We build distribution boards for flats and small offices, and our boards are running out of rail.
We need a two-pole miniature circuit breaker, protected in both poles, that takes one module. We plan for 1,000,000 a year.

1. Width: 18 mm at most. Height: 105 mm at most, with its rail fixing released.
2. It fits the 35 x 7.5 mm hat rail of EN 60715 and comes off from the front with a screwdriver. The fixing stands a 50 N pull.
3. Our covers need a nose 45 mm high that begins 44 mm in front of the rail (DIN 43880).
4. Rating: 230/400 V, 50 Hz, 10 A, curve C. It holds 50 A and trips at once at 100 A. It holds 11.3 A for an hour and trips within an hour at 14.5 A.
5. A fault in either pole opens both, even if someone holds the handle on.
6. It breaks 4.5 kA, with the gas kept away from the user.
7. Open contacts stand at least 4 mm apart. Insulation between poles and to the hand takes a 4 kV impulse.
8. Life: 4,000 operations at 10 A. One finger works it with 15 N or less, and the handle survives 80 N.
9. Each terminal takes rigid wire to 16 mm², or a comb pin 4 x 1.5 mm. Fitters' drivers are set to 1.2 N·m. Two comb bars pass along each row, 6.6 mm apart in depth, with the two poles' pins 8.6 mm apart across.
10. Live parts are finger-safe (IP20).
11. A paper label of at least 12 x 8 mm sits behind a clear window and is changed by hand.
12. An auxiliary switch on either side can follow the handle and work the release.
13. Air in the board: -25 to 60 °C.
14. Factory cost: €4.00 or less.

**Design reasoning**

**What 18 mm leaves for each pole**

Two outer walls of 1.1 mm and a partition of 1.4 mm leave two chambers 7.2 mm wide. Each must hold terminals, a magnetic and a thermal release, contacts and an arc chute.

A mechanism for each pole would be the simplest way to protect both. Catch and link need 2.9 mm side by side, the two cheeks round them 2.8 mm, the contact arm 1.2 mm and its braid 1.5 mm. That makes 8.4 mm, which doesn't fit. So one mechanism stands in the middle, where the partition is cut away, and works a contact on each side. One trip lever spans both poles, so a fault in either opens both.

**Coil in front of the arc chute**

The chute is 20 mm high and the coil's yoke 21.8 mm. One above the other they would add about 20 mm to the height. The case is 93 mm high over the collars of its wire entries and reaches 100.9 mm with the clip lifted, so stacking would give 121 mm against the limit of 105. They stand side by side in the depth instead, with the coil in front.

The comb bars set the terminals: the right pole's plates stand 6.6 mm behind the left pole's, and the pole centres are 8.6 mm apart.

**A toggle that lets go while the handle is held**

The handle turns a crank of 4.8 mm. A wire link pushes a steel catch on the contact carrier, and the trip lever holds that catch. A link straight to the carrier would save the catch, but a held handle would then hold the contacts shut.

- Each contact spring gives about 10.5 N at 9 mm from the pivot. At the contact, 21.5 mm out, that is 4.4 N.
- The two contact springs and the opening spring turn the carrier with about 233 N·mm. The link acts 9.2 mm from the pivot, so it carries 25 N.
- The link passes 1.7 mm from the catch's pivot and the latch is 10 mm away, so the latch bears only 4.3 N.
- The latch bites 0.5 mm at a radius of 7.5 mm, so 4° of lever movement frees it.

With the breaker on, crank and link stand 22° out of line past dead centre, and the spring load holds the handle against its stop. The carrier opens 19.4°. The first 6° is overtravel that allows for contact wear, and the other 13.4° opens the gap: 21 × sin 13.4° = 4.9 mm.

Carrier, trip lever and striker are glass-filled PBT, because polyamide swells with moisture and the bite is only 0.5 mm. The catch is case-hardened steel.

**Between 50 and 100 A**

The coil has 14.5 turns of 1.2 mm wire, 7.04 mm over the outside, which nearly fills the chamber. The plunger's spring has a rate of 0.19 N/mm and is pressed 5.2 mm at rest, so the plunger lifts at 1.0 N. I estimate the pull at 0.8 N at the crest of 50 A and 1.9 N at that of 100 A.

The stroke is 3.5 mm. Its first part frees the latch. Towards its end the striker drives the lever against both contacts and knocks them open without waiting for the springs.

**Between 11.3 and 14.5 A**

Load current runs through a bimetal 0.6 x 4.2 mm. Its tip starts 0.4 mm from the lever's finger, which sits 16.5 mm from the pivot and moves 1.15 mm in 4°. The tip therefore needs about 1.55 mm. I estimate 1.1 to 1.4 mm of travel at 11.3 A and 1.8 to 2.3 mm at 14.5 A. Play in the pivots uses up part of that window, so each pole has an M2 set screw that bends the bimetal's steel bracket. Its key hole lines up only while the rail clip is lifted.

**Breaking the arc**

The arc leaves the tips along two runners into twelve steel plates, 0.6 mm thick with 0.6 mm between them. That makes 13 gaps a pole. At roughly 25 V each they give about 325 V, the crest of 230 V. Gas leaves through vents at the back of the lower end and a small one in the left pole's top.

**Wires and screws**

The screw's tip bears on a copper plate, and turning it draws a steel cage forward that presses the wire against the plate's back. The cage opens 7 mm and is 5.4 mm wide inside. The screw heads, 6.4 mm across, are captive behind a rib with 5.2 mm holes.

**Case, clip and label**

Two shells and a middle housing are flame-retardant PA6. I expect about 80 °C beside the bimetal in air of 30 °C, so about 110 °C in air of 60 °C, which rules out ABS. The acetal clip lifts 2.2 mm to clear its 2.1 mm catch. Its eye stands above the collars of the wire entries, so that a screwdriver reaches it from the front. The rating is printed on a separate cover, so other ratings can share the case.

**Made a million times**

- Case, handle, carrier, trip lever and front pieces are injection moulded, with most walls near 1.2 mm, draft, and slides only for hooks and cross openings.
- Terminals, contacts, yokes, runners, cages, arc plates and catches are stamped from strip. Each starts from strip of one thickness, and bends have inner radii of 0.5 to 0.8 mm.
- Cores, plungers, rivets and terminal screws are cold headed. Coils, links and springs are wound or bent from wire.
- Fibre cheeks are punched, with their slots in two rows to keep wide webs.

Cost decides the contacts. A silver-based tip weighs about 0.1 g, and only the fixed side gets one. The moving contact is plain copper, silver plated. Steel replaces copper in the arc runner, and rivets close the case for good.

Bought parts are three grooved pins ISO 8745, 1.5 x 6, two set screws ISO 4026, M2 x 6, and 1 mm² copper braid, cut to length.

**Order of assembly**

1. Press the solenoids together. Weld and braze each pole's current path, and stack the chutes.
2. Build carrier, lever, link and catch, and set them in the middle housing.
3. Lay in the right pole, add the rail clip and right shell, and turn the work over.
4. Add handle spring, handle, opening spring, left pole and label holder. Close with the left shell and set four rivets.
5. Fit the clip spring, caps and rating cover. Calibrate with the clip lifted.

**Check against the brief**

1. Height met: 100.9 mm with the clip lifted. Width not shown: 18.0 mm is the limit itself, so the shells, rating cover and label holder must be drawn narrower by their moulding tolerance.
2. Met: rail recess 35.3 mm. At 50 N the bar of the clip's loop sees 50 × 6.6 / 8 ÷ 1.11 = 37 MPa, and its two stop shoulders press on the case with 25 / (0.8 × 2.6) = 12 MPa. If the breaker itself is pulled, the clip bends to 50 × 4.4 / 9.2 = 24 MPa. Acetal stands about 50 MPa at 60 °C.
3. Met: 45 mm and 44 mm.
4. To be tested, both releases. I expect the magnetic one to trip between 50 and 100 A. The set screw works one way only, so a pole left slack trips late, which can start a fire. Every pole must therefore be timed at a fixed overload after calibration, and reset or scrapped if it is late or early.
5. Met by the common lever and the catch.
6. 4.5 kA: to be tested. The vents point away from the user.
7. Gap met, 4.9 mm. Impulse to be tested: the open moving contacts come within about 2.3 mm of the steel opening spring between them.
8. Life to be tested; the plated moving contact is the weak side, and needs its own silver tip if it burns through. Finger force to be tested, estimated at 7 N. 80 N met: 80 × 7.5 / 11.7 = 51 MPa in the handle's neck (moist PA6-GF30 stands about 100) and 22 MPa on its stop (moist PA6 about 40).
9. Wire and bars: met; rigid 16 mm² wire is at most 5.3 mm thick, the cage 5.4 mm wide. Pins fit across, but the screw stands 10 mm inside the collar's end, so a pin must be longer than that; the buyer has yet to give its length. Torque: missed. 1.2 N·m gives about 1,700 N, which is 290 MPa in the screw. The cage's floor, 1 mm thick and joined to the sides over 6.4 mm, reaches some 1,100 MPa by the elastic sum and may bow, since mild steel yields below 300 MPa. The cage must be made stronger before release, at some cost, because a loose wire can start a fire. Strip of 2 mm would bring the floor to 1,100 / 2² = 275 MPa, but its sides would leave the wire 3.4 mm instead of 5.4 mm. So a stiffer floor or a harder steel has to be worked out, and the threaded laps in front with it. The model still has the 1 mm floor.
10. To be tested: every opening is narrower than the 12 mm test finger, but its rounded tip can dip into the wire entries, by an estimated 4 to 5 mm. Cages and terminal plates begin 2 mm inside the end walls, so with flat ends the tip would touch them, and a touched terminal can kill. A collar 4 mm high round each entry therefore puts them 6 mm deep.
11. Met: the card is 13.6 x 9.8 mm. The window opens only with the handle off, because the grip stands in its way.
12. Met: a socket in each end of the handle's hub and a slot at the trip lever on each side.
13. To be tested, and the thermal release is likely to miss. From 30 to 60 °C the bimetal's tip moves 15.5e-6 × 26.4² × 30 / 0.6 = 0.54 mm, so 11.3 A would trip it; at -25 °C, 14.5 A would not. A compensating strip, or a derating agreed with the buyer, must be worked out.
14. Not costed: pieces, tools and assembly must be priced before release. Single silver tips, steel runners, one shared mechanism and a riveted case serve it.

design.py (build123d, millimetres) builds the pieces and their assembly, and ends with product, the parts list, where each made piece names the folder of its shop programs. Its other words: bodies: what moves as one, the first standing still; joins: how the copies of a body hold; joints: a tree, each at 0 in the pose drawn; after: joints that move first; holds_by: the pair that keeps a setting, or hand, or load; stops: copies that meet at the end of a range; loops: pins that close a linkage; couples: gears, screws, belts and cables; followers: pushed along until they touch; springs: their two ends; cables: drawn only; order: each copy with the way it comes from, and how far; show: about six seconds of the product at work; stands: false if it is held, hung or bolted down; mounted: what a wall, door or bench holds; window: a spring in windows of both bodies; limbs: a latch, tab or flap that bends as part of its piece; yearly: how many are made in a year; spec: the ratings, loads, sizes and flows of such a product; tools: tool points with their payload; harnesses: wires and cables with their ends, holds and runs, cut to length. Part 1 of 2:

FILE: design.py
"""Compact two-pole miniature circuit breaker, 10 A curve C, one 18 mm module, drawn switched on."""
from math import acos, asin, atan2, cos, degrees, hypot, radians, sin, sqrt, tan

from build123d import *


# Most pieces are drawn in side view: X is the depth from the rail (front negative), Y the height, Z across.
# ---- Case
HEIGHT, HALF_WIDTH, SHOULDER, FOOT = 85, 9, -44, 5.5
MID = HEIGHT / 2
WALL, RIB, END_WALL, DRAFT, PLAY = 1.2, 1.1, 1.8, 0.6, 0.1
POLE = 4.3  # pole centres and case seams, each side of the middle
INNER, PARTITION = 7.9, 0.7  # side faces of a pole's chamber
NOSE_HEIGHT, NOSE_DEPTH, SLANT = 45, -57.8, 9
NOSE_LOW, NOSE_TOP = MID - NOSE_HEIGHT / 2, MID + NOSE_HEIGHT / 2
CAP_THICK, CORNER, RELIEF, RELIEF_END = 2.3, 1.5, 0.25, -29.5
FRONT, FRONT_IN = SHOULDER + CAP_THICK, SHOULDER + CAP_THICK + WALL
RECESS, LIP_SLOT, LIP_ROOT, HOOK_REACH, FOOT_UNDER = 35.3, 1.25, 1.1, 1.9, 61.2  # EN 60715 hat rail 35 x 7.5
RAIL_LOW, RAIL_TOP = MID - RECESS / 2, MID + RECESS / 2
RIVETS = [(x, MID + s * y) for x, y in ((-40.6, 30), (-2, 33.4)) for s in (-1, 1)]
RIVET_D, RIVET_SEAT, COUNTERBORE, BOSS_R, SPIGOT_R, SPIGOT_LONG = 2, 7.8, 3.9, 2.35, 1.6, 3  # bosses and spigots
SKIRT, SKIRT_TOP, LAP_T = -2.1, 73.3, 0.8  # tongues that lap the seams from inside
AUX_SLOT = (-32.4, 42.9)
SEAL, SEAL_R, SEAL_HOLE, SEAL_Z, SEAL_DEEP = (-66.2, MID), 2.5, 1.5, 7.6, 3.3
LEG_OUT, LEG_THICK, LEG_WIDE, BARB = 5.6, 0.75, 3, 0.5  # snap legs
CAP_CATCH, COVER_LEG, HOLDER_LEG = -38.6, 11.2, -9
CAP_LEGS = [(17.6, LEG_OUT, LEG_WIDE), (2.4, 7, 1)]  # a pair at each end of a cap: height, outer face, width

# ---- Terminals: cages for 16 mm2 wire or comb pins 4 x 1.5, staggered in depth
SCREW_Y, DRIVER_HOLE = 6, 6.2
KEEPER_HOLE, THRUST_HOLE = 5.2, 3.9  # the screw's head lies between two ribs
PLATE_FRONT, STAGGER = -24.5, 6.6
PLATE_X = {-1: PLATE_FRONT, 1: PLATE_FRONT + STAGGER}  # left pole, right pole
PLATE_T, PLATE_W, PLATE_END, BEND_R = 1, 4.8, 2, 0.8
CAGE_T, CAGE_W, CAGE_LONG, CAGE_R, CAGE_OPEN, CAGE_LAP, SHUTTER = 1, 7.4, 8, 0.5, 7, 0.05, 5.5
CAGE_BACK, CAGE_FRONT = PLATE_T + CAGE_OPEN + CAGE_T, -PLAY - 2 * CAGE_T - CAGE_LAP
THREAD, PITCH, SHANK, HEAD_D, HEAD_H, HEAD_R, CROSS_DEEP = 3.5, 0.6, 12.6, 6.4, 2.4, 0.3, 1.7
MOUTH, FUNNEL = (7.2, 5.6, 1.2), (8.2, 6.9, 2.2)
ENTRY_AT, FUNNEL_AT = 4.4, 4.8  # the mouth begins just in front of the plate's clamping face
COLLAR = 4  # stands out round each wire entry and keeps a fingertip off cage and plate

# ---- Handle
AXIS = (-59, MID)
BULGE_R, DRUM_R, DRUM_HALF, HUB_D, HUB_END = 7.6, 5.9, 3.9, 4, 8.2
RIDGE = [(6.4, 169), (6.4, 175), (5.8, 186)]  # across the drum: radius and angle of its step, its crest's end and its foot
GRIP_ANGLE, SWING, GRIP_HALF, GRIP_ROOT, GRIP_TIP, GRIP_FACE, NECK = 133, 82, 8.3, 7.8, 14.6, 2.2, 3
GRIP_WALL, GRIP_LIP, GRIP_MOUTH, GRIP_HOLLOW = 0.85, 1, 1.7, 12.3
WEB, DRUM_WALL, DRUM_END, TRACK_R = (-1.8, -0.4), 1.3, 250, 6.65
THROW, RESET = 73, -10  # the carrier is on its stop at THROW; the rest of the swing draws the catch back to RESET

# ---- Toggle and latch, about the carrier's pivot
PIVOT = (-43, MID)
CRANK_R, CRANK_ANGLE, CRANK_EYE, LINK_D, LINK_R, LINK_Z = 4.8, 21, 1.4, 1.2, 1.3, 0.9
CATCH_R, CATCH_ANGLE, CATCH_LONG, CATCH_T, CATCH_Z, BITE = 12.5, 104, 10, 1, -1.4, 0.5
EYE_R, EYE_ANGLE = 4.5, -114  # the link pushes close by the catch's pivot, so the latch bears a sixth of its force
FORK, CHEEK, CARRIER_FRONT, TRUNNION_D, TRUNNION_END, PIN_D, PIN_LONG = 1.4, 2.8, -8.2, 4, 7.7, 1.5, 6
ARM_T, ARM_HUB, ARM_EDGE, WIPE, REST_ANGLE = 1.2, 3.7, 18, 6, -40
HAMMER, TRIP = 11.5, 16  # the lever frees the catch at 4 degrees, and from HAMMER on it knocks both contacts open
CATCH_SWING, STOP_R, STOP_ANGLE = (-13, 44.5), 3.6, 20  # a pin in a notch of the catch ends its swing
STOP_X, TAIL_UNDER, TAIL_TOP, TAIL_END = -37.3, -1.5, 1, 13.8
FINGER_AT, FINGER_ANGLE, FINGER_R = 16.5, 50, 1

# ---- Releases and arc chamber
STRIP_W, COIL_X, COIL_WIRE, COIL_R, COIL_PITCH, COIL_TURNS, COIL_Y = 7, -31, 1.2, 2.92, 1.25, 14.5, 17.05
LEAD_R, LEAD_LAP = 1.6, 3.2
YOKE_T, YOKE_BACK, YOKE_END, YOKE_LOW, YOKE_TOP = 1, -36.1, -27.3, 15.2, 37
SLEEVE_D, BORE, PLUNGER_D, PLUNGER_LONG, STROKE, POLE_FACE = 4.6, 3.4, 3.2, 13.8, 3.5, 29
FLANGE_T, NECK_D, POCKET_D, POCKET_DEEP = 0.6, 3.6, 2.1, 4.8
STRIKER_D, STRIKER_TAIL, STRIKER_NOSE, COLLAR_D, COLLAR_T, STRIKER_GAP = 1.4, 3, 2.2, 3.3, 0.8, 0.35
PLUNGER_TOP = POLE_FACE - STROKE
CONTACT_TOP, CONTACT_BACK, TIP = 39.7, -18.5, (2.8, 1, 4)
TIP_X = (PLATE_FRONT + CONTACT_BACK) / 2
SHIELD_LOW, SHIELD_SLOT, SHIELD_TOP = 36.5, 44, 54.5
CAL_Y, CAL_D, CAL_PITCH, CAL_LONG, CAL_COLLAR, KEY_HOLE = 66.5, 2, 0.4, 6, 0.8, 1.6
BIMETAL_T, BIMETAL_W, BIMETAL_SLANT, BIMETAL_GAP, BIMETAL_OVER, BIMETAL_FOOT = 0.6, 4.2, 26, 0.4, 1.8, 68.5
BIMETAL_GRADE = "DIN 1715 TB 1577A"  # FeNi20Mn6 on FeNi36, 15.5e-6 /K and 0.78 microhm m
TONGUE_W, TONGUE_LONG, TONGUE_ROOT, BRAID_D = 2, 4, 5.6, 1.5
RUNNER_T, RUNNER_X, RUNNER_LOW, RUNNER_TOP, RUNNER_HORN = 1, -2.7, 16, 71.2, (-17, 49, 53.8)
LEG_X, LEG_LOW, STRAP_END = RUNNER_X - CAL_LONG, 64.5, -5
STRAP_Y = RUNNER_TOP + (PLATE_T + RUNNER_T) / 2
PLATES, ARC_T, ARC_PITCH, ARC_LONG, TAB, TAB_AT, CHUTE = 12, 0.6, 1.2, 20, 4, 4, (-10.85, 27)
CHEEK_SIZE, CHEEK_R, CHEEK_SLOT = (15, ARC_LONG, 0.5), 0.5, (ARC_T, TAB - 0.1)

# ---- Label window and rail clip
FLANGE, HINGE, PEG_D, WINDOW_HALF, PANE, CARD = 0.8, (-13, 2.6), 1.3, 8.3, 1.1, (13.6, 9.8, 0.2)
WINDOW_TOP, WINDOW_LOW, WINDOW_SWING, PEG_LONG, PINCH = (-0.3, 3), (-11.9, 6.6), 100, 0.7, 0.12
NIB, NIB_R, NIB_HIGH = (-5.5, 2.2), 0.7, 0.25
CLIP_FRONT, CLIP_T, CLIP_HALF, CLIP_TOP, CLIP_TRAVEL, CLIP_SEAT, POST_Y = 0.6, 2.6, 6, 94.2, 2.2, 66, 75
CLIP_REACH = 2.1
CLIP_MID, GROOVE = CLIP_FRONT + CLIP_T / 2, (CLIP_FRONT - 0.2, CLIP_FRONT + CLIP_T + PLAY)

# ---- Coil springs: wire, outside, active coils, free length, fitted length
SPRINGS = {"Contact spring": (0.45, 2.8, 8, 9.2, 6.5), "Opening spring": (0.4, 5, 9, 17, 7.4),
           "Lever spring": (0.2, 2.2, 9, 7.5, 6), "Clip spring": (0.4, 2.8, 10, 12, POST_Y - CLIP_SEAT),
           "Plunger spring": (0.2, 1.9, 17, 13.5, STROKE + POCKET_DEEP)}
CONTACT_SEAT, OPENING_SEAT, LEVER_SEAT = (-0.8, -9), (-5, -15.5), (-5.2, -8.5)  # on the carrier
TORSION_WIRE, TORSION_R, TORSION_PITCH, TORSION_LEG, TORSION_Z = 0.4, 2.45, 0.45, 5, 4.5
TORSION_FROM, TORSION_SWEEP, TORSION_FREE, STUD_D, STUD_AT = 189, 1515, 110, 1.1, 4.2
TORSION_TO, TORSION_END = TORSION_FROM + TORSION_SWEEP, TORSION_Z + TORSION_PITCH * TORSION_SWEEP / 360


def polar(r, angle, about=(0, 0)):
    return about[0] + r * cos(radians(angle)), about[1] + r * sin(radians(angle))


def turned(point, angle, about=(0, 0)):
    """A point (with its corner radius, if it has one) of a frame that is turned by angle and stands at about."""
    return (*polar(point[1], angle + 90, polar(point[0], angle, about)), *point[2:])


def outline(*points):
    """A face from corners (x, y) or (x, y, radius)."""
    area = sum(a[0] * b[1] - a[1] * b[0] for a, b in zip(points, points[1:] + points[:1]))
    face = Face(Wire.make_polygon([p[:2] for p in (points if area > 0 else points[::-1])]))
    for p in (p for p in points if len(p) > 2):
        face = face.fillet_2d(p[2], [face.vertices().sort_by_distance((*p[:2], 0))[0]])
    return face


def patch(x0, x1, y0, y1):
    return outline((x0, y0), (x1, y0), (x1, y1), (x0, y1))


def disc(r, at=(0, 0)):
    return Face(Wire.make_circle(r, Plane((*at, 0))))


def drafted(profile, z0, z1, mode=Mode.ADD, draft=DRAFT):
    """Extrudes a profile from z0, narrowing towards z1."""
    for face in profile.faces():
        solid = Solid.extrude(face.translate((0, 0, z0)), (0, 0, z1 - z0))
        if draft:
            solid = solid.draft(solid.faces().sort_by(Axis.Z)[1:-1], Plane((0, 0, z0), z_dir=(0, 0, z1 - z0)), draft)
        add(solid, mode=mode)


def straight(profile, z0, z1, mode=Mode.ADD):
    drafted(profile, z0, z1, mode, 0)


def stud(r, long, foot, way, mode=Mode.ADD):
    """A round stud or hole from foot along way, rooted a little behind it."""
    add(Solid.make_cylinder(r, long + 0.2, Plane(foot, z_dir=way).offset(-0.2)), mode=mode)


CRANK = polar(CRANK_R, CRANK_ANGLE)
CATCH_PIVOT = polar(CATCH_R, CATCH_ANGLE)
CATCH_EYE = polar(EYE_R, EYE_ANGLE, CATCH_PIVOT)
FINGER = polar(FINGER_AT, FINGER_ANGLE)
STOP_PIN = polar(STOP_R, STOP_ANGLE, CATCH_PIVOT)
LATCH_R = sqrt(CATCH_R**2 - CATCH_LONG**2)  # the latch's load points at the pivot, so it cannot turn the lever
LATCH_ANGLE = CATCH_ANGLE + degrees(acos(LATCH_R / CATCH_R))
LINK = Vector(PIVOT) + Vector(CATCH_EYE) - Vector(AXIS) - Vector(CRANK)


def swing(pivot, eye, crank):
    """The angle of eye about pivot at which the link reaches it from crank."""
    reach = Vector(crank) - Vector(pivot)
    apex = acos((hypot(*eye)**2 + reach.length**2 - LINK.length**2) / (2 * hypot(*eye) * reach.length))
    return degrees(atan2(reach.Y, reach.X) - apex - atan2(eye[1], eye[0])) % 360


OPEN = swing(PIVOT, CATCH_EYE, turned(CRANK, THROW, AXIS))  # the carrier's throw, about 19 degrees
STUD_OFF = TORSION_R + (TORSION_WIRE + STUD_D) / 2


# ---------------------------------------------------------------- Case
def nose_front(inset):
    """The corners of the nose, from the top, inset from its skin."""
    depth, rise = NOSE_DEPTH + inset / cos(radians(SLANT)), tan(radians(SLANT))
    return [(depth - inset * rise, NOSE_TOP - inset), (depth - NOSE_HEIGHT / 2 * rise, MID),
            (depth - inset * rise, NOSE_LOW + inset)]


# The shells end in a square step; the hook for the rail's lower lip stands between them, on the middle housing
RAIL_HOOK = [(FOOT, RAIL_LOW - 0.3), (LIP_SLOT + 0.7, RAIL_LOW + HOOK_REACH), (LIP_SLOT, RAIL_LOW + HOOK_REACH), (LIP_ROOT, RAIL_LOW)]
ROOM = [(FRONT_IN, END_WALL), (FOOT - WALL, END_WALL, 0.6), (FOOT - WALL, RAIL_LOW - 1.5, 0.6),
        (-WALL, RAIL_LOW - 1.5), (-WALL, HEIGHT - END_WALL), (FRONT_IN, HEIGHT - END_WALL)]
ENDS = (lambda y: y, lambda y: HEIGHT - y)  # a height from the lower end, and from the upper
SHELF, SHIELD_X = SCREW_Y + CAGE_LONG / 2 + 0.2, PLATE_FRONT - PLAY - RIB


def ribs(plate):
    """The walls of one pole's chamber; the shell and the middle housing each carry half their height."""
    keeper, thrust, stop = plate - SHANK - HEAD_H - 0.15, plate - SHANK + 0.15, plate + CAGE_BACK
    pocket, guide = stop + SHUTTER + 0.3, SCREW_Y - CAGE_LONG / 2 + CAGE_T + 0.2
    over, under, baffle = STRAP_Y + (PLATE_T + PLAY) / 2, STRAP_Y - (PLATE_T + PLAY) / 2, YOKE_LOW - 0.8
    found = []
    for end, stop_long in zip(ENDS, (baffle, HEIGHT - over)):
        found += [patch(FRONT_IN - 0.3, plate - PLAY, end(SHELF), end(SHELF + RIB)),
                  *[patch(x, x + RIB, end(1), end(SHELF + RIB)) for x in (keeper - RIB, thrust)],
                  outline((stop, end(stop_long)), (stop, end(guide), 0.6), (pocket, end(guide)), (pocket, end(1)), (pocket + RIB, end(1)),
                          (pocket + RIB, end(guide + RIB)), (stop + RIB, end(guide + RIB)), (stop + RIB, end(stop_long))),  # behind cage and shutter
                  patch(stop - CAGE_T, stop + RIB, end(SHELF), end(SHELF + RIB))]
    a, b, top = PLATE_FRONT + PLATE_T + PLAY, CONTACT_BACK - PLATE_T - PLAY, CONTACT_TOP - PLATE_T
    leg, back, anvil = LEG_X + (RUNNER_T + PLAY) / 2, RUNNER_X - (RUNNER_T + PLAY) / 2, under - RUNNER_T
    yoke, seat = YOKE_END + PLAY, YOKE_LOW - PLAY / 2
    return found + [
        patch(a + 1, stop + RIB, baffle - RIB, baffle),
        outline((a, baffle - RIB, BEND_R), (a + RIB, baffle - RIB), (a + RIB, top - RIB), (b - RIB, top - RIB),
                (b - RIB, baffle - RIB), (b, baffle - RIB), (b, top, BEND_R), (a, top, BEND_R)),  # under the fixed contact
        outline((STOP_X, seat - RIB), (yoke + RIB, seat - RIB), (yoke + RIB, seat + YOKE_T), (yoke, seat + YOKE_T), (yoke, seat),
                (STOP_X + RIB, seat), (STOP_X + RIB, YOKE_TOP + PLAY), (COIL_X - 2.2, YOKE_TOP + PLAY), (COIL_X - 2.2, YOKE_TOP + WALL),
                (STOP_X, YOKE_TOP + WALL)),  # round the yoke; its front stops the carrier
        # The arc shield's foot, and its roof, which also stops a contact that is knocked open
        patch(SHIELD_X, SHIELD_X + RIB, SHIELD_LOW, SHIELD_SLOT),
        outline((SHIELD_X, SHIELD_TOP), (RUNNER_HORN[0] + 2, SHIELD_TOP), (RUNNER_HORN[0] + 2, SHIELD_TOP + RIB), (SHIELD_X, SHIELD_TOP + RIB, 0.8)),
        patch(plate + 2.5, LEG_X - 1.2, under - RIB, under),  # under the upper terminal
        # The bimetal's steel bracket is gripped between these two, so that the cable cannot rock it
        outline((leg, anvil - RIB), (back, anvil - RIB), (back, anvil, BEND_R), (leg, anvil, BEND_R)),
        patch(LEG_X + 0.5, SKIRT + PLAY, over, over + RIB)]


def laps(plate):
    """Tongues of the middle housing that stand inside the shell: the way from live metal to the rail is 6.6 long."""
    return [*[patch(SKIRT, SKIRT + LAP_T, *span) for span in ((RUNNER_LOW - 1, CAL_Y - KEY_HOLE / 2), (CAL_Y + KEY_HOLE / 2, SKIRT_TOP))],
            *[patch(*span, end(END_WALL - LAP_T), end(END_WALL)) for end in ENDS
              for span in ((CAP_CATCH + 2, plate + 0.2), (plate + CAGE_BACK + 0.4, plate + CAGE_BACK + SHUTTER + 1.8))]]


def chamber(side, floor, seam):
    """Ribs, bosses and openings of one pole, from a floor to the seam."""
    plate, way = PLATE_X[side], 1 if seam > floor else -1
    for end in ENDS:  # track of the cage
        straight(patch(plate + CAGE_FRONT - CAGE_OPEN - 0.3, plate + CAGE_BACK, end(END_WALL + PLAY), end(SHELF)),
                 seam, seam - way * (CAGE_W / 2 + PLAY), Mode.SUBTRACT)
    for rib in ribs(plate):
        drafted(rib, floor, seam)
    # The arc shield stops short of the seam, where the moving contact swings
    drafted(patch(SHIELD_X, SHIELD_X + RIB, SHIELD_SLOT - 1, SHIELD_TOP + 0.2), floor, seam - way * (ARM_T / 2 + 0.4))
    for at in RIVETS:
        drafted(disc(BOSS_R, at), floor, seam)
    # Ledges that hold the arc runner and the arc chute
    straight(strip_section(STRIPS["Arc runner"][0], RUNNER_T + 2 * PLAY, BEND_R - PLAY), floor, seam - way * (PLATE_W / 2 + PLAY))
    for s in (-1, 1):
        y = CHUTE[1] + s * (ARC_LONG / 2 + PLAY)
        straight(patch(CONTACT_BACK + PLAY, RUNNER_X - RUNNER_T / 2 - PLAY / 2, y, y + s * RIB), floor, floor + way * 1.6)
    stud(PLUNGER_D / 2 + 0.2, RIB + 0.3, (COIL_X, YOKE_LOW, seam), (0, -1, 0), Mode.SUBTRACT)  # the plunger's tail passes here
    for end, inward in ((0, 1), (HEIGHT, -1)):
        y = end + inward * SCREW_Y
        middle, half = plate + FUNNEL_AT, FUNNEL[0] / 2 + WALL
        drafted(patch(middle - half, middle + half, end - inward * COLLAR, end + inward * 0.5),
                0 if abs(floor) < POLE else HALF_WIDTH - 0.3, seam)  # collar of the wire entry
        stud(DRIVER_HOLE / 2, WALL + 0.2, (FRONT, y, seam), (1, 0, 0), Mode.SUBTRACT)
        stud(KEEPER_HOLE / 2, RIB + 0.3, (plate - SHANK - HEAD_H, y, seam), (-1, 0, 0), Mode.SUBTRACT)
        stud(THRUST_HOLE / 2, RIB + 0.3, (plate - SHANK, y, seam), (1, 0, 0), Mode.SUBTRACT)
        for centre, size, taper, deep in ((ENTRY_AT, MOUTH, 0, COLLAR), (FUNNEL_AT, FUNNEL, 27, 0)):  # wire entry and its funnel
            with BuildSketch(Plane((plate + centre, end - inward * COLLAR, seam), (1, 0, 0), (0, inward, 0)), mode=Mode.PRIVATE) as entry:
                RectangleRounded(*size)
            extrude(entry.sketch, deep + END_WALL + PLAY, taper=taper, mode=Mode.SUBTRACT)
    stud(KEY_HOLE / 2, FOOT - SKIRT + PLAY, (SKIRT, CAL_Y, seam), (1, 0, 0), Mode.SUBTRACT)  # calibration hole
    straight(patch(-1, 3.6, -1, END_WALL + 0.1), seam, seam - 2 * way, Mode.SUBTRACT)  # gas vent


def make_middle_housing():
    seat = PIVOT[0] + OPENING_SEAT[0] - SPRINGS["Opening spring"][4]
    spring_y, low = MID + OPENING_SEAT[1], NOSE_LOW + WALL + 0.15
    with BuildPart() as housing:
        for side in (-1, 1):
            drafted(outline((FRONT, 0), (FOOT, 0, 0.4), *RAIL_HOOK, (0, RAIL_LOW), (0, RAIL_TOP), (GROOVE[0], RAIL_TOP), (GROOVE[0], HEIGHT),
                            (FRONT, HEIGHT)), 0, side * POLE)
            drafted(outline(*ROOM), side * POLE, side * PARTITION, Mode.SUBTRACT)
            drafted(patch(SKIRT - 0.05, 0.2 - WALL, RUNNER_LOW - 1.1, RIVETS[3][1] - 1.5), side * PARTITION, side * POLE)
            for lap in laps(PLATE_X[side]):
                drafted(lap, side * POLE, side * (INNER - PLAY))
        straight(patch(SHOULDER, FRONT_IN + 0.1, NOSE_LOW - 0.05, NOSE_TOP + 0.05), -POLE, POLE, Mode.SUBTRACT)
        for side in (-1, 1):
            chamber(side, side * PARTITION, side * POLE)
            straight(outline((seat - RIB, low), (STOP_X - 2, low), (STOP_X - 2, low + RIB), (seat, low + RIB),
                             (seat, spring_y + 1.7), (seat - RIB, spring_y + 1.7)), 0, side * 2.6)  # seat of the opening spring
            for at in RIVETS:
                straight(disc(BOSS_R, at), 0, side * PARTITION)
                straight(disc(SPIGOT_R + PLAY, at), side * POLE, side * (POLE - SPIGOT_LONG - PLAY), Mode.SUBTRACT)
                drafted(disc(RIVET_D / 2 + PLAY, at), side * POLE, 0, Mode.SUBTRACT)
        # Room for the mechanism
        straight(outline((SHOULDER, low + 2.2), (STOP_X + PLAY, low + 2.2), (STOP_X + PLAY, 39.5), (-28.5, 39.5, 1), (-28.5, 47, 2),
                         (-30.3, 52, 2), (-30.3, 56.5, 2), (-37, NOSE_TOP + 0.05, 1), (SHOULDER, NOSE_TOP + 0.05)), -PARTITION, PARTITION, Mode.SUBTRACT)
        straight(patch(seat, STOP_X - 1, low, low + 2.2), -PARTITION, PARTITION)
        straight(patch(seat, seat + 1.5, spring_y - 1.7, spring_y + 1.7), -PARTITION, PARTITION)
        # Post for the clip's spring
        straight(patch(0, GROOVE[1] - 0.2, POST_Y, POST_Y + 1.5) - disc(BOSS_R, RIVETS[3]), -1.3, 1.3)
        stud(0.85, 1.5, (CLIP_MID, POST_Y, 0), (0, -1, 0))
        # Pry notch behind the upper cap, and the small vent in the top
        straight(patch(FRONT - 1, FRONT + 1.5, HEIGHT - 0.9, HEIGHT + 1), -1.3, 1.3, Mode.SUBTRACT)
        straight(patch(-7, -5.2, HEIGHT - END_WALL - 0.1, HEIGHT + 1), -POLE, -POLE + 1, Mode.SUBTRACT)
    return housing.part


def bearing(at, d, mouth, floor):
    """A boss on a shell, with a close bore and a lead-in."""
    bore = (d + PLAY) / 2
    straight(disc(d / 2 + RIB, at), INNER, mouth)
    straight(disc(bore, at), mouth, floor, Mode.SUBTRACT)
    add(Solid.make_cone(bore + 0.3, bore, 0.4, Plane((*at, mouth))), mode=Mode.SUBTRACT)


def make_shell(side):
    """The right shell for side 1, the left for -1."""
    top, _, low = nose_front(0)
    foot = FOOT_UNDER + WALL
    with BuildPart() as shell:
        with BuildSketch(mode=Mode.PRIVATE) as side_face:
            add(outline((SHOULDER, 0, CORNER), (FOOT, 0, 0.4), (FOOT, RAIL_LOW, 0.4), (0, RAIL_LOW), (0, FOOT_UNDER), (FOOT, FOOT_UNDER, 0.4),
                        (FOOT, HEIGHT, 0.4), (SHOULDER, HEIGHT, CORNER), (SHOULDER, NOSE_TOP), *nose_front(0), (SHOULDER, NOSE_LOW)))
            add(disc(BULGE_R, AXIS))
        drafted(side_face.sketch, HALF_WIDTH, 0)
        chamfer(shell.faces().sort_by(Axis.Z)[-1].edges(), 0.2)
        with BuildSketch(mode=Mode.PRIVATE) as room:
            add(outline(*ROOM, (FRONT_IN, NOSE_TOP - WALL), *nose_front(WALL), (FRONT_IN, NOSE_LOW + WALL)))
            add(disc(DRUM_R + 0.3, AXIS))
        drafted(room.sketch, 0, INNER, Mode.SUBTRACT)
        drafted(disc(TRACK_R, AXIS), 0, DRUM_HALF + 0.2, Mode.SUBTRACT)  # track of the drum's ridge and crank
        # The shells meet in the nose; elsewhere the middle housing lies between them
        drafted(outline((SHOULDER - 1, -1), (FOOT + 1, -1), (FOOT + 1, HEIGHT + 1), (SHOULDER - 1, HEIGHT + 1), (SHOULDER - 1, NOSE_TOP - 0.1),
                        (FRONT_IN - 0.1, NOSE_TOP - 0.1), (FRONT_IN - 0.1, NOSE_LOW + 0.1), (SHOULDER - 1, NOSE_LOW + 0.1)), 0, POLE, Mode.SUBTRACT)
        for end, nose, inward in ((-1, NOSE_LOW, 1), (HEIGHT + 1, NOSE_TOP, -1)):
            drafted(patch(SHOULDER - 1, FRONT + 0.1, end, nose + inward * 0.15), 0, INNER + PLAY, Mode.SUBTRACT)  # seat of the cap
            with BuildSketch(Plane.XZ.offset(-end)):  # the sides fall away towards the caps
                Polygon((RELIEF_END, HALF_WIDTH), (SHOULDER - 1, HALF_WIDTH - RELIEF), (SHOULDER - 1, HALF_WIDTH))
            extrude(amount=abs(nose - end), dir=(0, inward, 0), mode=Mode.SUBTRACT)
        for corner, tilt, y in ((top, -SLANT, HOLDER_LEG), (low, SLANT, COVER_LEG)):  # windows for the snap legs
            drafted(outline(*[turned((u, y + v * (LEG_WIDE / 2 + 0.15)), tilt, corner) for u, v in ((-1, -1), (2, -1), (2, 1), (-1, 1))]),
                    0, LEG_OUT + 0.05, Mode.SUBTRACT)
        # The handle's slot: its ends are the stops at on and off
        drafted(outline(turned((5, -NECK / 2), GRIP_ANGLE, AXIS), turned((9, -NECK / 2), GRIP_ANGLE, AXIS), polar(12, 180, AXIS),
                        *[turned((u, NECK / 2), GRIP_ANGLE + SWING, AXIS) for u in (9, 5)]), 0, DRUM_HALF + 0.2, Mode.SUBTRACT)
        bearing(AXIS, HUB_D, 6.7, HALF_WIDTH)
        with BuildSketch(mode=Mode.PRIVATE) as ring:
            add(disc(BULGE_R + 0.2, AXIS))
            add(disc(BULGE_R - 0.1, AXIS), mode=Mode.SUBTRACT)
            add(patch(AXIS[0] - 0.5, 0, 0, HEIGHT), mode=Mode.INTERSECT)
        straight(ring.sketch, HALF_WIDTH, HALF_WIDTH - 0.15, Mode.SUBTRACT)
        # Scoop and blind hole for a padlock fitting
        for r, z in ((SEAL_DEEP + 0.9, 6.1), (SEAL_R, 5.5)):
            straight(disc(r, SEAL) & disc(BULGE_R - 0.7, AXIS), INNER, z)
        with Locations((*SEAL, HALF_WIDTH)):
            Sphere(SEAL_R, rotation=(0, 0, 180), mode=Mode.SUBTRACT)
        stud(SEAL_HOLE / 2, SEAL_DEEP, (*SEAL, SEAL_Z), (1, 0, 0), Mode.SUBTRACT)
        with BuildSketch(Plane.XY.offset(INNER)), Locations(AUX_SLOT):  # an auxiliary reaches the trip lever here
            SlotOverall(5.4, 2.9, rotation=4)
        extrude(amount=WALL, mode=Mode.SUBTRACT)
        # Bearing of the carrier, which also keeps the moving contact on its trunnion
        bearing(PIVOT, TRUNNION_D, POLE + ARM_T / 2 + 0.15, INNER)
        # Groove of the rail clip, and the land on which the case hangs on the rail
        drafted(patch(*GROOVE, foot, HEIGHT - END_WALL), POLE, INNER, Mode.SUBTRACT)
        straight(patch(*GROOVE, HEIGHT - END_WALL - 1, HEIGHT + 1), POLE, CLIP_HALF + 0.2, Mode.SUBTRACT)
        drafted(patch(-0.5, LIP_SLOT, RAIL_TOP, FOOT_UNDER + 0.5), POLE, INNER)
        chamber(side, INNER, POLE)
        for at in RIVETS:
            straight(disc(BOSS_R + 0.6, at) & patch(SHOULDER + 1.1, GROOVE[0], 0, HEIGHT), INNER + PLAY, RIVET_SEAT - 1)
            straight(disc(SPIGOT_R, at), POLE, POLE - SPIGOT_LONG)
            drafted(disc(RIVET_D / 2 + PLAY, at), POLE - SPIGOT_LONG, RIVET_SEAT, Mode.SUBTRACT)
            straight(disc(COUNTERBORE / 2, at), HALF_WIDTH, RIVET_SEAT, Mode.SUBTRACT)
        for lap in laps(PLATE_X[side]):
            drafted(Face(lap.outer_wire().offset_2d(PLAY, Kind.INTERSECTION)), POLE, INNER, Mode.SUBTRACT)
        for end in ENDS:  # lugs and windows for the caps' legs
            for y, out, wide in CAP_LEGS:
                a, b = y - wide / 2 - PLAY, y + wide / 2 + PLAY
                drafted(patch(FRONT + 0.2, CAP_CATCH, end(a - 0.2), end(b)), INNER, out + 0.05)
                straight(patch(FRONT, CAP_CATCH + 1, end(a), end(b + 0.6)), POLE, out + 0.05, Mode.SUBTRACT)
        if side > 0:  # stud for the handle spring
            straight(disc(STUD_D / 2, turned((STUD_OFF, STUD_AT), TORSION_TO, AXIS)), INNER, TORSION_END - 0.6)
    return shell.part if side > 0 else shell.part.mirror(Plane.XY)


def make_left_shell():
    return make_shell(-1)


def make_right_shell():
    return make_shell(1)


def rivet_profile(tail):
    """Half section of the semi-tubular rivet, with the corners of its tail."""
    r = RIVET_D / 2
    return [(0, -RIVET_SEAT - 0.6), (1.6, -RIVET_SEAT - 0.6, 0.35), (1.6, -RIVET_SEAT), (r, -RIVET_SEAT), *tail,
            (0.6, RIVET_SEAT - 0.6), (0, RIVET_SEAT - 0.8)]


def turned_piece(profile):
    with BuildPart() as piece:
        with BuildSketch(Plane.XZ):
            add(outline(*profile))
        revolve(axis=Axis.Z)
    return piece.part


def make_rivet():
    return turned_piece(rivet_profile([(RIVET_D / 2, RIVET_SEAT), (1.6, RIVET_SEAT), (1.6, RIVET_SEAT + 0.6, 0.45), (0.6, RIVET_SEAT + 0.6, 0.45)]))


# ---------------------------------------------------------------- Front pieces: X across, Y up, Z to the front
def across(points, half, mode=Mode.ADD):
    """Extrudes a side profile of corners (Y, Z) to both sides."""
    extrude(Plane.YZ * outline(*points), half, dir=(1, 0, 0), both=True, mode=mode)


def snap_legs(y, root, seat, catch, out=LEG_OUT, wide=LEG_WIDE):
    """Two legs from Z = root that hook behind the shells at Z = catch."""
    inside, barb = out - LEG_THICK, out + BARB
    for s in (-1, 1):
        leg = [(inside, root), (inside + 0.1, catch - 1.2), (out - 0.1, catch - 1.2), (barb, catch - 0.3), (barb, catch),
               (out, catch), (out, seat), (barb, seat), (barb + 0.1, root)]
        blade = Solid.extrude(Plane.XZ.offset(wide - y) * outline(*[(s * x, z) for x, z in leg]), (0, 2 * wide, 0))
        taper = Solid.extrude_taper(patch(-8, 8, y - wide / 2, y + wide / 2), (0, 0, root - catch + 2), DRAFT)
        add(blade & taper.mirror(Plane.XY).translate((0, 0, root)))


def make_terminal_cap():
    """Y runs from the end of the case towards the nose."""
    long = NOSE_LOW - 0.05
    with BuildPart() as cap:
        across([(0, -CAP_THICK), (0, 0, CORNER), (long, 0), (long, -1), (SCREW_Y + 3.7, -1), (SCREW_Y + 3.7, -CAP_THICK)], INNER)
        with Locations(*[(s * POLE, SCREW_Y) for s in (-1, 1)]):
            Hole(DRIVER_HOLE / 2)
        with BuildSketch(), Locations((0, 14.5)):  # marking panel
            RectangleRounded(13.4, 6.2, 0.9)
        extrude(amount=-0.15, mode=Mode.SUBTRACT)
        for y, out, wide in CAP_LEGS:
            snap_legs(y, -1, -CAP_THICK, SHOULDER - CAP_CATCH - 0.05, out, wide)
    return cap.part


def make_rating_cover():
    long, low, top = 15, (0.7, 3.5), (14.6, 5)
    with BuildPart() as cover:
        across([(0, 0), low, top, (long, 0)], HALF_WIDTH)
        drafted(patch(-HALF_WIDTH, HALF_WIDTH, -1, long + 1), 0, 6, Mode.INTERSECT)
        fillet(cover.faces().sort_by(Axis.Z)[-1].edges(), 0.7)
        with BuildPart(mode=Mode.SUBTRACT):
            across([(RIB, 0), (low[0] + 0.9, low[1] - 1), (top[0] - 1, top[1] - WALL), (long - RIB, 0)], HALF_WIDTH)
            drafted(patch(-INNER, INNER, 0, long), 0, 6, Mode.INTERSECT)
        snap_legs(COVER_LEG, 3.8, 0, -WALL - 0.05)
    return cover.part


PANE_SLOPE = degrees(atan2(WINDOW_LOW[1] - WINDOW_TOP[1], WINDOW_TOP[0] - WINDOW_LOW[0]))


def on_pane(down, under):
    """(Y, Z) of a point measured down the window's face and under it."""
    return turned((down, under), 180 - PANE_SLOPE, WINDOW_TOP)


CARD_PLANE = Plane((0, *on_pane(6.4, PANE + PLAY + CARD[2])), (1, 0, 0), (0, sin(radians(PANE_SLOPE)), cos(radians(PANE_SLOPE))))


def nib(s, face):
    """A low cone on a side face of holder or window."""
    return Solid.make_cone(NIB_R + 2 * PLAY, NIB_R - 2 * NIB_HIGH, NIB_HIGH + PLAY, Plane((s * (face - PLAY), *NIB), z_dir=(s, 0, 0)))


def make_label_holder():
    long, half, face = 14.7, WINDOW_HALF - PANE - PLAY, PANE + PLAY
    with BuildPart() as holder:
        straight(patch(-HALF_WIDTH, HALF_WIDTH, -long, -0.15), 0, FLANGE)
        with BuildPart():  # the wedge on which the card lies
            across([(-1.8, FLANGE), on_pane(1.4, face), on_pane(11.9, face), (HINGE[0] - 1.1, HINGE[1] + 0.7), (HINGE[0] - 1.3, FLANGE)], HALF_WIDTH)
            drafted(patch(-half, half, -long, 0), FLANGE, 7, Mode.INTERSECT)
        with BuildPart(mode=Mode.SUBTRACT):
            across([(-2.8, 0), on_pane(2.3, face + WALL), on_pane(11, face + WALL), (HINGE[0] - 0.1, HINGE[1] + 0.3), (HINGE[0] - 0.3, 0)], HALF_WIDTH)
            drafted(patch(RIB - half, half - RIB, -long, 0), 0, 7, Mode.INTERSECT)
        across([on_pane(0, face + CARD[2]), on_pane(6.4 + CARD[1] / 2, face + CARD[2]), on_pane(6.4 + CARD[1] / 2, 0), on_pane(0, 0)],
               half, Mode.SUBTRACT)  # the card stands on a ledge
        for s in (-1, 1):  # conical pegs: each keeps an ear of the window sprung out by PINCH, so that it stays where it is set
            root = PEG_D / 2 + 2 * PLAY + PINCH
            add(Solid.make_cone(root, root - PEG_LONG, PEG_LONG, Plane((s * (half - PLAY), *HINGE), z_dir=(s, 0, 0))))
            add(nib(s, half))  # the shut window snaps over these
        with BuildPart():
            snap_legs(HOLDER_LEG, 4, 0, -WALL - 0.05)
            across([(0, -4), on_pane(0, face + 0.5), on_pane(13, face + 0.5), (-long, -4)], LEG_OUT + BARB + 0.2, Mode.INTERSECT)
    return holder.part


def make_label_card():
    with BuildPart() as card:
        with BuildSketch():
            RectangleRounded(*CARD[:2], 0.4)
        extrude(amount=CARD[2])
    return card.part


def make_label_window():
    back, half = FLANGE + PLAY, WINDOW_HALF - PANE
    with BuildPart() as window:
        across([(-0.5, back), (*WINDOW_TOP, 1), (*WINDOW_LOW, 0.6), (-16.4, back, HINGE[1] - back)], WINDOW_HALF + 1)
        drafted(patch(-WINDOW_HALF, WINDOW_HALF, -18, 1), 7, back, Mode.INTERSECT)
        fillet([e for k in (0, -1) for e in window.faces().sort_by(Axis.X)[k].edges() if e.center().Z > back + PLAY], 0.45)
        with BuildPart(mode=Mode.SUBTRACT):
            across([(-1.55, back), on_pane(1.05, PANE), on_pane(18, PANE), (-18, back)], WINDOW_HALF)
            drafted(patch(-half, half, -19, 0), back, 9, Mode.INTERSECT)
        straight(patch(-3.8, 3.8, -0.7, 0), back, back + 0.9, Mode.SUBTRACT)  # nail notch
        stud(PEG_D / 2, 2 * HALF_WIDTH, (-HALF_WIDTH, *HINGE), (1, 0, 0), Mode.SUBTRACT)  # eyes
        add([nib(s, half - PLAY / 2) for s in (-1, 1)], mode=Mode.SUBTRACT)
    return window.part


def make_rail_clip():
    """Y is the height above the case's lower end wall; the front face lies at Z = 0."""
    foot, ear, nose = FOOT_UNDER + WALL, HEIGHT - END_WALL - CLIP_TRAVEL, POLE - 0.2
    half = [(nose, FOOT_UNDER), (nose, foot), (CLIP_HALF, foot), (CLIP_HALF, ear - 2), (CLIP_HALF + 1, ear - 2), (CLIP_HALF + 1, ear),
            (CLIP_HALF, ear), (CLIP_HALF, HEIGHT), (4.8, CLIP_TOP, 2)]
    with BuildPart() as clip:
        with BuildSketch():
            add(outline(*half, *[(-p[0], *p[1:]) for p in half[::-1]]))
            with Locations((0, CLIP_TOP - 2.7)):  # eye for a screwdriver, which passes over the collars
                RectangleRounded(6.6, 2.2, 0.6, mode=Mode.SUBTRACT)
            add(disc(2, (0, CLIP_TOP - 3)) & patch(-3, 3, CLIP_TOP - 5.2, CLIP_TOP - 3.2), mode=Mode.SUBTRACT)
            add(patch(-1.6, 1.6, CLIP_SEAT, POST_Y + 2), mode=Mode.SUBTRACT)  # spring window
            # The calibration key passes only while the clip is lifted
            with Locations(*[(s * POLE, CAL_Y - CLIP_TRAVEL) for s in (-1, 1)]):
                Circle(KEY_HOLE / 2, mode=Mode.SUBTRACT)
        extrude(amount=-CLIP_T)
        straight(patch(-2, 2, CLIP_TOP - 1, CLIP_TOP + 0.45), -CLIP_T, -CLIP_T / 2)
        # Lead-in and catch for the upper lip of the EN 60715 rail, with the same slot as the fixed hook
        lip, tip = CLIP_FRONT - LIP_SLOT, RAIL_TOP - CLIP_REACH
        across([(FOOT_UNDER + 1, 0), (RAIL_TOP, 0), (RAIL_TOP, CLIP_FRONT - LIP_ROOT), (tip, lip), (tip, -CLIP_T / 2),
                (RAIL_TOP + 0.5, lip - 3.5), (FOOT_UNDER + 1, lip - 3.5)], nose)
        stud(0.85, 1.5, (0, CLIP_SEAT, -CLIP_T / 2), (0, 1, 0))
    return clip.part


# ---------------------------------------------------------------- Mechanism: each about its own pivot, but the catch about the carrier's
def make_handle():
    part, lip, inside = sum(WEB) / 2, GRIP_ROOT + GRIP_LIP, GRIP_FACE - GRIP_WALL

    def grip(*points):
        return outline(*[turned(p, GRIP_ANGLE) for p in points])

    with BuildPart() as handle:
        with BuildSketch(mode=Mode.PRIVATE) as drum:
            Circle(DRUM_R)
            add(outline((0, 0), polar(9, 40), polar(12, 100), polar(12, 190), polar(9, DRUM_END)), mode=Mode.INTERSECT)
            add(outline((0, 0), *[polar(*corner) for corner in RIDGE]))
            Circle(DRUM_R - DRUM_WALL, mode=Mode.SUBTRACT)
            add(grip((DRUM_R - 0.5, -NECK / 2), (lip + 0.3, -NECK / 2), (lip + 0.3, NECK / 2), (DRUM_R - 0.5, NECK / 2)))
        # The grip is a C: flat in front, arched behind, with two lips that turn in towards the bulge
        bar = grip((GRIP_ROOT, GRIP_FACE, 0.6), (GRIP_TIP, GRIP_FACE - 0.1, 1.1), (GRIP_TIP - 1.2, -1.9, 3), (lip + 0.7, -2.6, 4), (GRIP_ROOT, -1.9, 0.5))
        mouth = [(GRIP_ROOT - 0.5, inside + 0.3), (GRIP_ROOT + 0.3, GRIP_MOUTH / 2, 0.5), (lip, GRIP_MOUTH / 2, 0.2)]
        hollow = grip(*mouth, (lip, inside, 0.25), (GRIP_HOLLOW, inside - 0.1, 0.6), (GRIP_HOLLOW, -1, 0.6), (lip, -1.6, 0.3),
                      *[(u, -v, *r) for u, v, *r in mouth[::-1]])
        # The web is cut away where the catch swings back
        straight(disc(DRUM_R - 0.2) & outline(polar(9, 5), polar(12, 100), polar(12, 190), polar(9, DRUM_END), polar(3.3, DRUM_END), polar(3.3, 320)), *WEB)
        for s in (-1, 1):
            drafted(bar, part, s * GRIP_HALF)
            fillet(handle.faces().sort_by(Axis((0, 0, 0), (0, 0, s)))[-1].edges(), 0.35)
            drafted(hollow, s * GRIP_HALF, s * 0.8 + part, Mode.SUBTRACT)
            drafted(drum.sketch, part, s * DRUM_HALF)
            drafted(disc(HUB_D / 2 + 0.05), part, s * HUB_END)
            drafted(disc(0.9), s * HUB_END, part + s * 0.6, Mode.SUBTRACT)
            straight(outline(*[(*polar(2.2, 30 + 120 * k), 0.6) for k in range(3)]), s * HUB_END, s * (HUB_END - 2.5), Mode.SUBTRACT)  # socket for an auxiliary
        straight(disc(CRANK_EYE, CRANK), WEB[1], -DRUM_HALF)  # crank eye and spring stud
        straight(disc((LINK_D + PLAY) / 2, CRANK), WEB[1], -DRUM_HALF, Mode.SUBTRACT)
        straight(disc(STUD_D / 2, turned((STUD_OFF, -STUD_AT), TORSION_FROM)), DRUM_HALF, TORSION_Z + 0.6)
    return handle.part


def bent_wire(d, path):
    with BuildPart() as piece:
        with BuildSketch(Plane(path @ 0, z_dir=path % 0)):
            Circle(d / 2)
        sweep(path=path, is_frenet=True)
    return piece.part


LINK_LEGS = (LINK_Z + DRUM_HALF - 0.2, LINK_Z - CATCH_Z + 0.1)


def make_link():
    with BuildLine() as path:
        FilletPolyline((0, 0, -LINK_LEGS[0]), (0, 0, 0), (LINK.length, 0, 0), (LINK.length, 0, -LINK_LEGS[1]), radius=LINK_R)
    return bent_wire(LINK_D, path.wire())


def make_handle_spring():
    with BuildLine() as path:
        coil = Helix(TORSION_PITCH, TORSION_PITCH * TORSION_SWEEP / 360, TORSION_R)
        for end, angle in ((0, -90), (1, 90 + TORSION_SWEEP)):
            Line(coil @ end, coil @ end + Vector(polar(TORSION_LEG, angle)))
    return bent_wire(TORSION_WIRE, path.wire())


def make_carrier():
    stop = [turned((STOP_X - PIVOT[0], y), -OPEN) for y in (-10, -4.5)]
    (sx, sy), (ox, oy), (lx, ly) = CONTACT_SEAT, OPENING_SEAT, LEVER_SEAT
    low, front, lug = sy - 2.5, CARRIER_FRONT, ARM_EDGE - WIPE
    with BuildPart() as carrier:
        for s in (-1, 1):
            drafted(outline((front, ly), (-0.5, ly), polar(4, REST_ANGLE), polar(6, REST_ANGLE), *stop[::-1], (ox + 2, oy - 2.5, 1),
                            (ox, oy - 2.5), (ox, low), (front, low)), 0, s * FORK)
            straight(outline((2.4, 15.3, 2), (front, 15.3, 4), (front, low), (sx + 1.6, low), (sx + 1.6, sy), (3.2, -6), (4.3, -3.9), (6.8, -1, 1),
                             (6.8, 2.2, 1)), s * FORK, s * CHEEK)
            with BuildSketch(Plane.YZ.offset(front)):  # the fork opens out for its slide
                Polygon((ly, s * FORK), (16, s * FORK), (16, s * (FORK + (16 - ly) * tan(radians(DRAFT)))))
            extrude(amount=16, dir=(1, 0, 0), mode=Mode.SUBTRACT)
            straight(outline((sx - 1.5, low), (sx + 1.6, low), (sx + 1.6, sy + 2.5), (sx - 1.5, sy + 2.5), (sx - 1.5, sy + 1.5), (sx, sy + 1.5),
                             (sx, low + 1), (sx - 1.5, low + 1)), s * CHEEK, s * (CHEEK + 2.9))  # seat of the contact spring
            straight(outline(*[turned(p, lug) for p in ((4.2, 0), (4.2, -1.6), (6.4, -1.6), (6.4, 0))]), s * CHEEK, s * (POLE + ARM_T / 2))
            straight(disc(TRUNNION_D / 2 + 1), s * CHEEK, s * (POLE - ARM_T / 2 - PLAY))
            drafted(disc(TRUNNION_D / 2), s * CHEEK, s * TRUNNION_END)
            straight(disc(PIN_D / 2 + 0.15), s * PIN_LONG / 2, s * TRUNNION_END, Mode.SUBTRACT)  # the pin bites only in the cheeks
        for pin in ((0, 0), CATCH_PIVOT, STOP_PIN):
            straight(disc(PIN_D / 2 - 0.01, pin), -PIN_LONG / 2, PIN_LONG / 2, Mode.SUBTRACT)
        stud(1.3, 1.3, (ox, oy, 0), (-1, 0, 0))
        stud(0.75, 1.2, (lx, ly, 0), (0, 1, 0))
    return carrier.part


HEEL, HORN = (STOP_ANGLE - end + s * degrees(asin(PIN_D / 2 / STOP_R)) for end, s in zip(CATCH_SWING, (1, -1)))
CATCH_OUTLINE = [
    *[turned(p, LATCH_ANGLE) for p in ((LATCH_R - 2.2, -4.4, 1.5), (LATCH_R, -2.2, 0.6), (LATCH_R, 0), (LATCH_R + 1.6, -0.3, 0.5),
                                       (LATCH_R + 2.3, -CATCH_LONG - 2, 2))],
    *[turned(p, HEEL, CATCH_PIVOT) for p in ((4.3, 1.6, 0.6), (4.3, 0, 0.5), (2.6, 0, 0.5))],
    *[turned(p, HORN, CATCH_PIVOT) for p in ((2.6, 0, 0.5), (4.4, 0, 0.5))]]
CATCH_HOLES = [(CATCH_PIVOT, PIN_D + PLAY), (CATCH_EYE, LINK_D + PLAY)]


def make_catch():
    with BuildPart() as catch:
        straight(outline(*CATCH_OUTLINE), 0, CATCH_T)
        for at, d in CATCH_HOLES:
            straight(disc(d / 2, at), 0, CATCH_T, Mode.SUBTRACT)
    return catch.part


def make_trip_lever():
    half, seat = FORK - PLAY, LEVER_SEAT[1] + SPRINGS["Lever spring"][4]
    tail = [(9.5, TAIL_UNDER, 0.4), (TAIL_END, TAIL_UNDER, 0.4), (TAIL_END, TAIL_TOP, 0.4), (9.5, TAIL_TOP, 0.4)]
    with BuildPart() as lever:
        with BuildSketch(Plane.XY.offset(-half)):
            add(outline((0, 0), *[turned((LATCH_R - 0.05, v), LATCH_ANGLE) for v in (-BITE, 1.5)], (-7, seat), (0, seat),
                        polar(3.2, REST_ANGLE), polar(5.5, REST_ANGLE), (6.5, TAIL_UNDER), (11, TAIL_UNDER), (11, 0.8), (7.2, 0.8, 1),
                        polar(0.8, -15, FINGER), polar(0.8, 165, FINGER), (4.4, 1.2, 1), (0, 1.2)))
            Circle(2)
            Circle((PIN_D + 0.15) / 2, mode=Mode.SUBTRACT)
        extrude(amount=2 * half)
        straight(outline((6, 0), (TAIL_END - 0.2, 0), (12.2, 9), FINGER), -0.5, 0.5)  # this web shuts the window between the poles
        for s in (-1, 1):
            drafted(outline(*tail), 0, s * (INNER - 0.3))  # both strikers hit this bar, and it hits both contacts
            drafted(disc(FINGER_R, FINGER), 0, s * (POLE + 0.6))  # both bimetals push this one along its path
        stud(0.75, 1.2, (LEVER_SEAT[0], seat, 0), (0, -1, 0))
    return lever.part


TAIL_X, FACE_Y = CONTACT_SEAT[0] - SPRINGS["Contact spring"][4], CONTACT_TOP + TIP[1] - MID
ARM_OUTLINE = [
    polar(ARM_HUB, ARM_EDGE), *[turned((x, TAIL_TOP), HAMMER) for x in (8.8, TAIL_END + 0.4)], (17.3, 3.8, 2), (19.7, 1, 2), (19.7, FACE_Y, 1.4),
    (23.3, FACE_Y, 1.4), (24.1, 2.5, 2), (21, 6.8, 3), (14, 6.8, 3), (6, 6, 3), (0.5, ARM_HUB + 0.3, 1), (-ARM_HUB + 0.7, ARM_HUB, 3), (-4.4, -0.3, 1), (TAIL_X - 2.5, -5.2, 1.5),
    (TAIL_X - 2.5, -11, 0.8), (TAIL_X, -11, 0.5), (TAIL_X, CONTACT_SEAT[1] - 0.7), (TAIL_X + 1.5, CONTACT_SEAT[1] - 0.7, 0.4),
    (TAIL_X + 1.5, CONTACT_SEAT[1] + 0.7, 0.4), (TAIL_X, CONTACT_SEAT[1] + 0.7), (TAIL_X, -6.6, 0.8), (-3, -ARM_HUB, 1), (ARM_HUB, -ARM_HUB, 3.5)]
ARM_HOLE = TRUNNION_D + 2 * PLAY


def make_moving_contact():
    with BuildPart() as arm:
        straight(outline(*ARM_OUTLINE), -ARM_T / 2, ARM_T / 2)
        Hole(ARM_HOLE / 2)
    return arm.part


def make_spring(name):
    wire, outside, _, _, fitted = SPRINGS[name]
    return make_tube(outside, outside - 2 * wire, fitted)


def make_tube(outside, inside, long):
    with BuildPart() as tube:
        with BuildSketch():
            Circle(outside / 2)
            Circle(inside / 2, mode=Mode.SUBTRACT)
        extrude(amount=long)
    return tube.part


def make_pin(d, long):
    with BuildPart() as pin:
        Cylinder(d / 2, long, align=(Align.CENTER, Align.CENTER, Align.MIN))
        chamfer(pin.edges().filter_by(GeomType.CIRCLE), d / 10)
    return pin.part

# ---------------------------------------------------------------- Current path: Z = 0 is the middle of the pole
def upper_path(side):
    x = PLATE_X[side] + PLATE_T / 2
    return [(x, HEIGHT - PLATE_END), (x, STRAP_Y), (STRAP_END, STRAP_Y)]


def lower_path(side):
    x, coil = PLATE_X[side] + PLATE_T / 2, PLATE_FRONT + PLATE_T / 2
    return [(x, PLATE_END), *([(x, 12.6), (coil, 12.6)] if side > 0 else []), (coil, COIL_Y + 3)]


CAGE_X, CAGE_Y = (CAGE_W - CAGE_T) / 2, -PLAY - CAGE_T / 2
BIMETAL_TIP = turned((-BIMETAL_OVER, -FINGER_R - BIMETAL_GAP - BIMETAL_T / 2), BIMETAL_SLANT, turned(FINGER, 0, PIVOT))
BIMETAL_X = LEG_X - (RUNNER_T + BIMETAL_T) / 2
BIMETAL_LONG = (BIMETAL_X - BIMETAL_TIP[0]) / cos(radians(BIMETAL_SLANT))


def on_bimetal(along, over=0):
    return turned((along, over), BIMETAL_SLANT, BIMETAL_TIP)


# Bent strips: middle line, thickness, width, inner radius
STRIPS = {
    "Upper left terminal": (upper_path(-1), PLATE_T, PLATE_W, BEND_R),
    "Upper right terminal": (upper_path(1), PLATE_T, PLATE_W, BEND_R),
    "Lower left terminal": (lower_path(-1), PLATE_T, PLATE_W, BEND_R),
    "Lower right terminal": (lower_path(1), PLATE_T, PLATE_W, BEND_R),
    # The loop under the tip blows the arc on to the long leg, which is the inner arc runner
    "Fixed contact": ([(PLATE_FRONT + PLATE_T / 2, 31), (PLATE_FRONT + PLATE_T / 2, CONTACT_TOP - PLATE_T / 2),
                       (CONTACT_BACK - PLATE_T / 2, CONTACT_TOP - PLATE_T / 2), (CONTACT_BACK - PLATE_T / 2, RUNNER_LOW)], PLATE_T, STRIP_W, BEND_R),
    # Its horn takes the arc off the moving contact, and so takes the bimetal out of a short circuit; its free leg carries the bimetal
    "Arc runner": ([(RUNNER_X, RUNNER_LOW), (RUNNER_X, 42), RUNNER_HORN[:2], RUNNER_HORN[::2], (RUNNER_X, RUNNER_HORN[2]),
                    (RUNNER_X, RUNNER_TOP), (LEG_X, RUNNER_TOP), (LEG_X, LEG_LOW)], RUNNER_T, PLATE_W, BEND_R),
    "Bimetal": ([BIMETAL_TIP, on_bimetal(BIMETAL_LONG), (BIMETAL_X, BIMETAL_FOOT)], BIMETAL_T, BIMETAL_W, BEND_R),
    "Yoke": ([(YOKE_END, YOKE_LOW + YOKE_T / 2), (YOKE_BACK + YOKE_T / 2, YOKE_LOW + YOKE_T / 2),
              (YOKE_BACK + YOKE_T / 2, YOKE_TOP - YOKE_T / 2), (YOKE_END, YOKE_TOP - YOKE_T / 2)], YOKE_T, STRIP_W, CAGE_R),
    "Cage": ([(CAGE_Y, CAGE_X - CAGE_T / 2 - 0.35), (CAGE_Y, -CAGE_X), (CAGE_BACK - CAGE_T / 2, -CAGE_X), (CAGE_BACK - CAGE_T / 2, CAGE_X),
              (CAGE_Y - CAGE_T - CAGE_LAP, CAGE_X), (CAGE_Y - CAGE_T - CAGE_LAP, -CAGE_X)], CAGE_T, CAGE_LONG, CAGE_R)}
# Their holes: middle, axis, diameter
STRIP_HOLES = {"Yoke": [((COIL_X, YOKE_LOW + YOKE_T / 2), (0, 1), SLEEVE_D + PLAY), ((COIL_X, YOKE_TOP - YOKE_T / 2), (0, 1), NECK_D - 0.06)],
               "Arc runner": [((-9, RUNNER_HORN[2]), (0, 1), 2)],  # for the die's pilot
               "Cage": [((CAGE_Y - CAGE_T / 2, 0), (1, 0), THREAD)]}
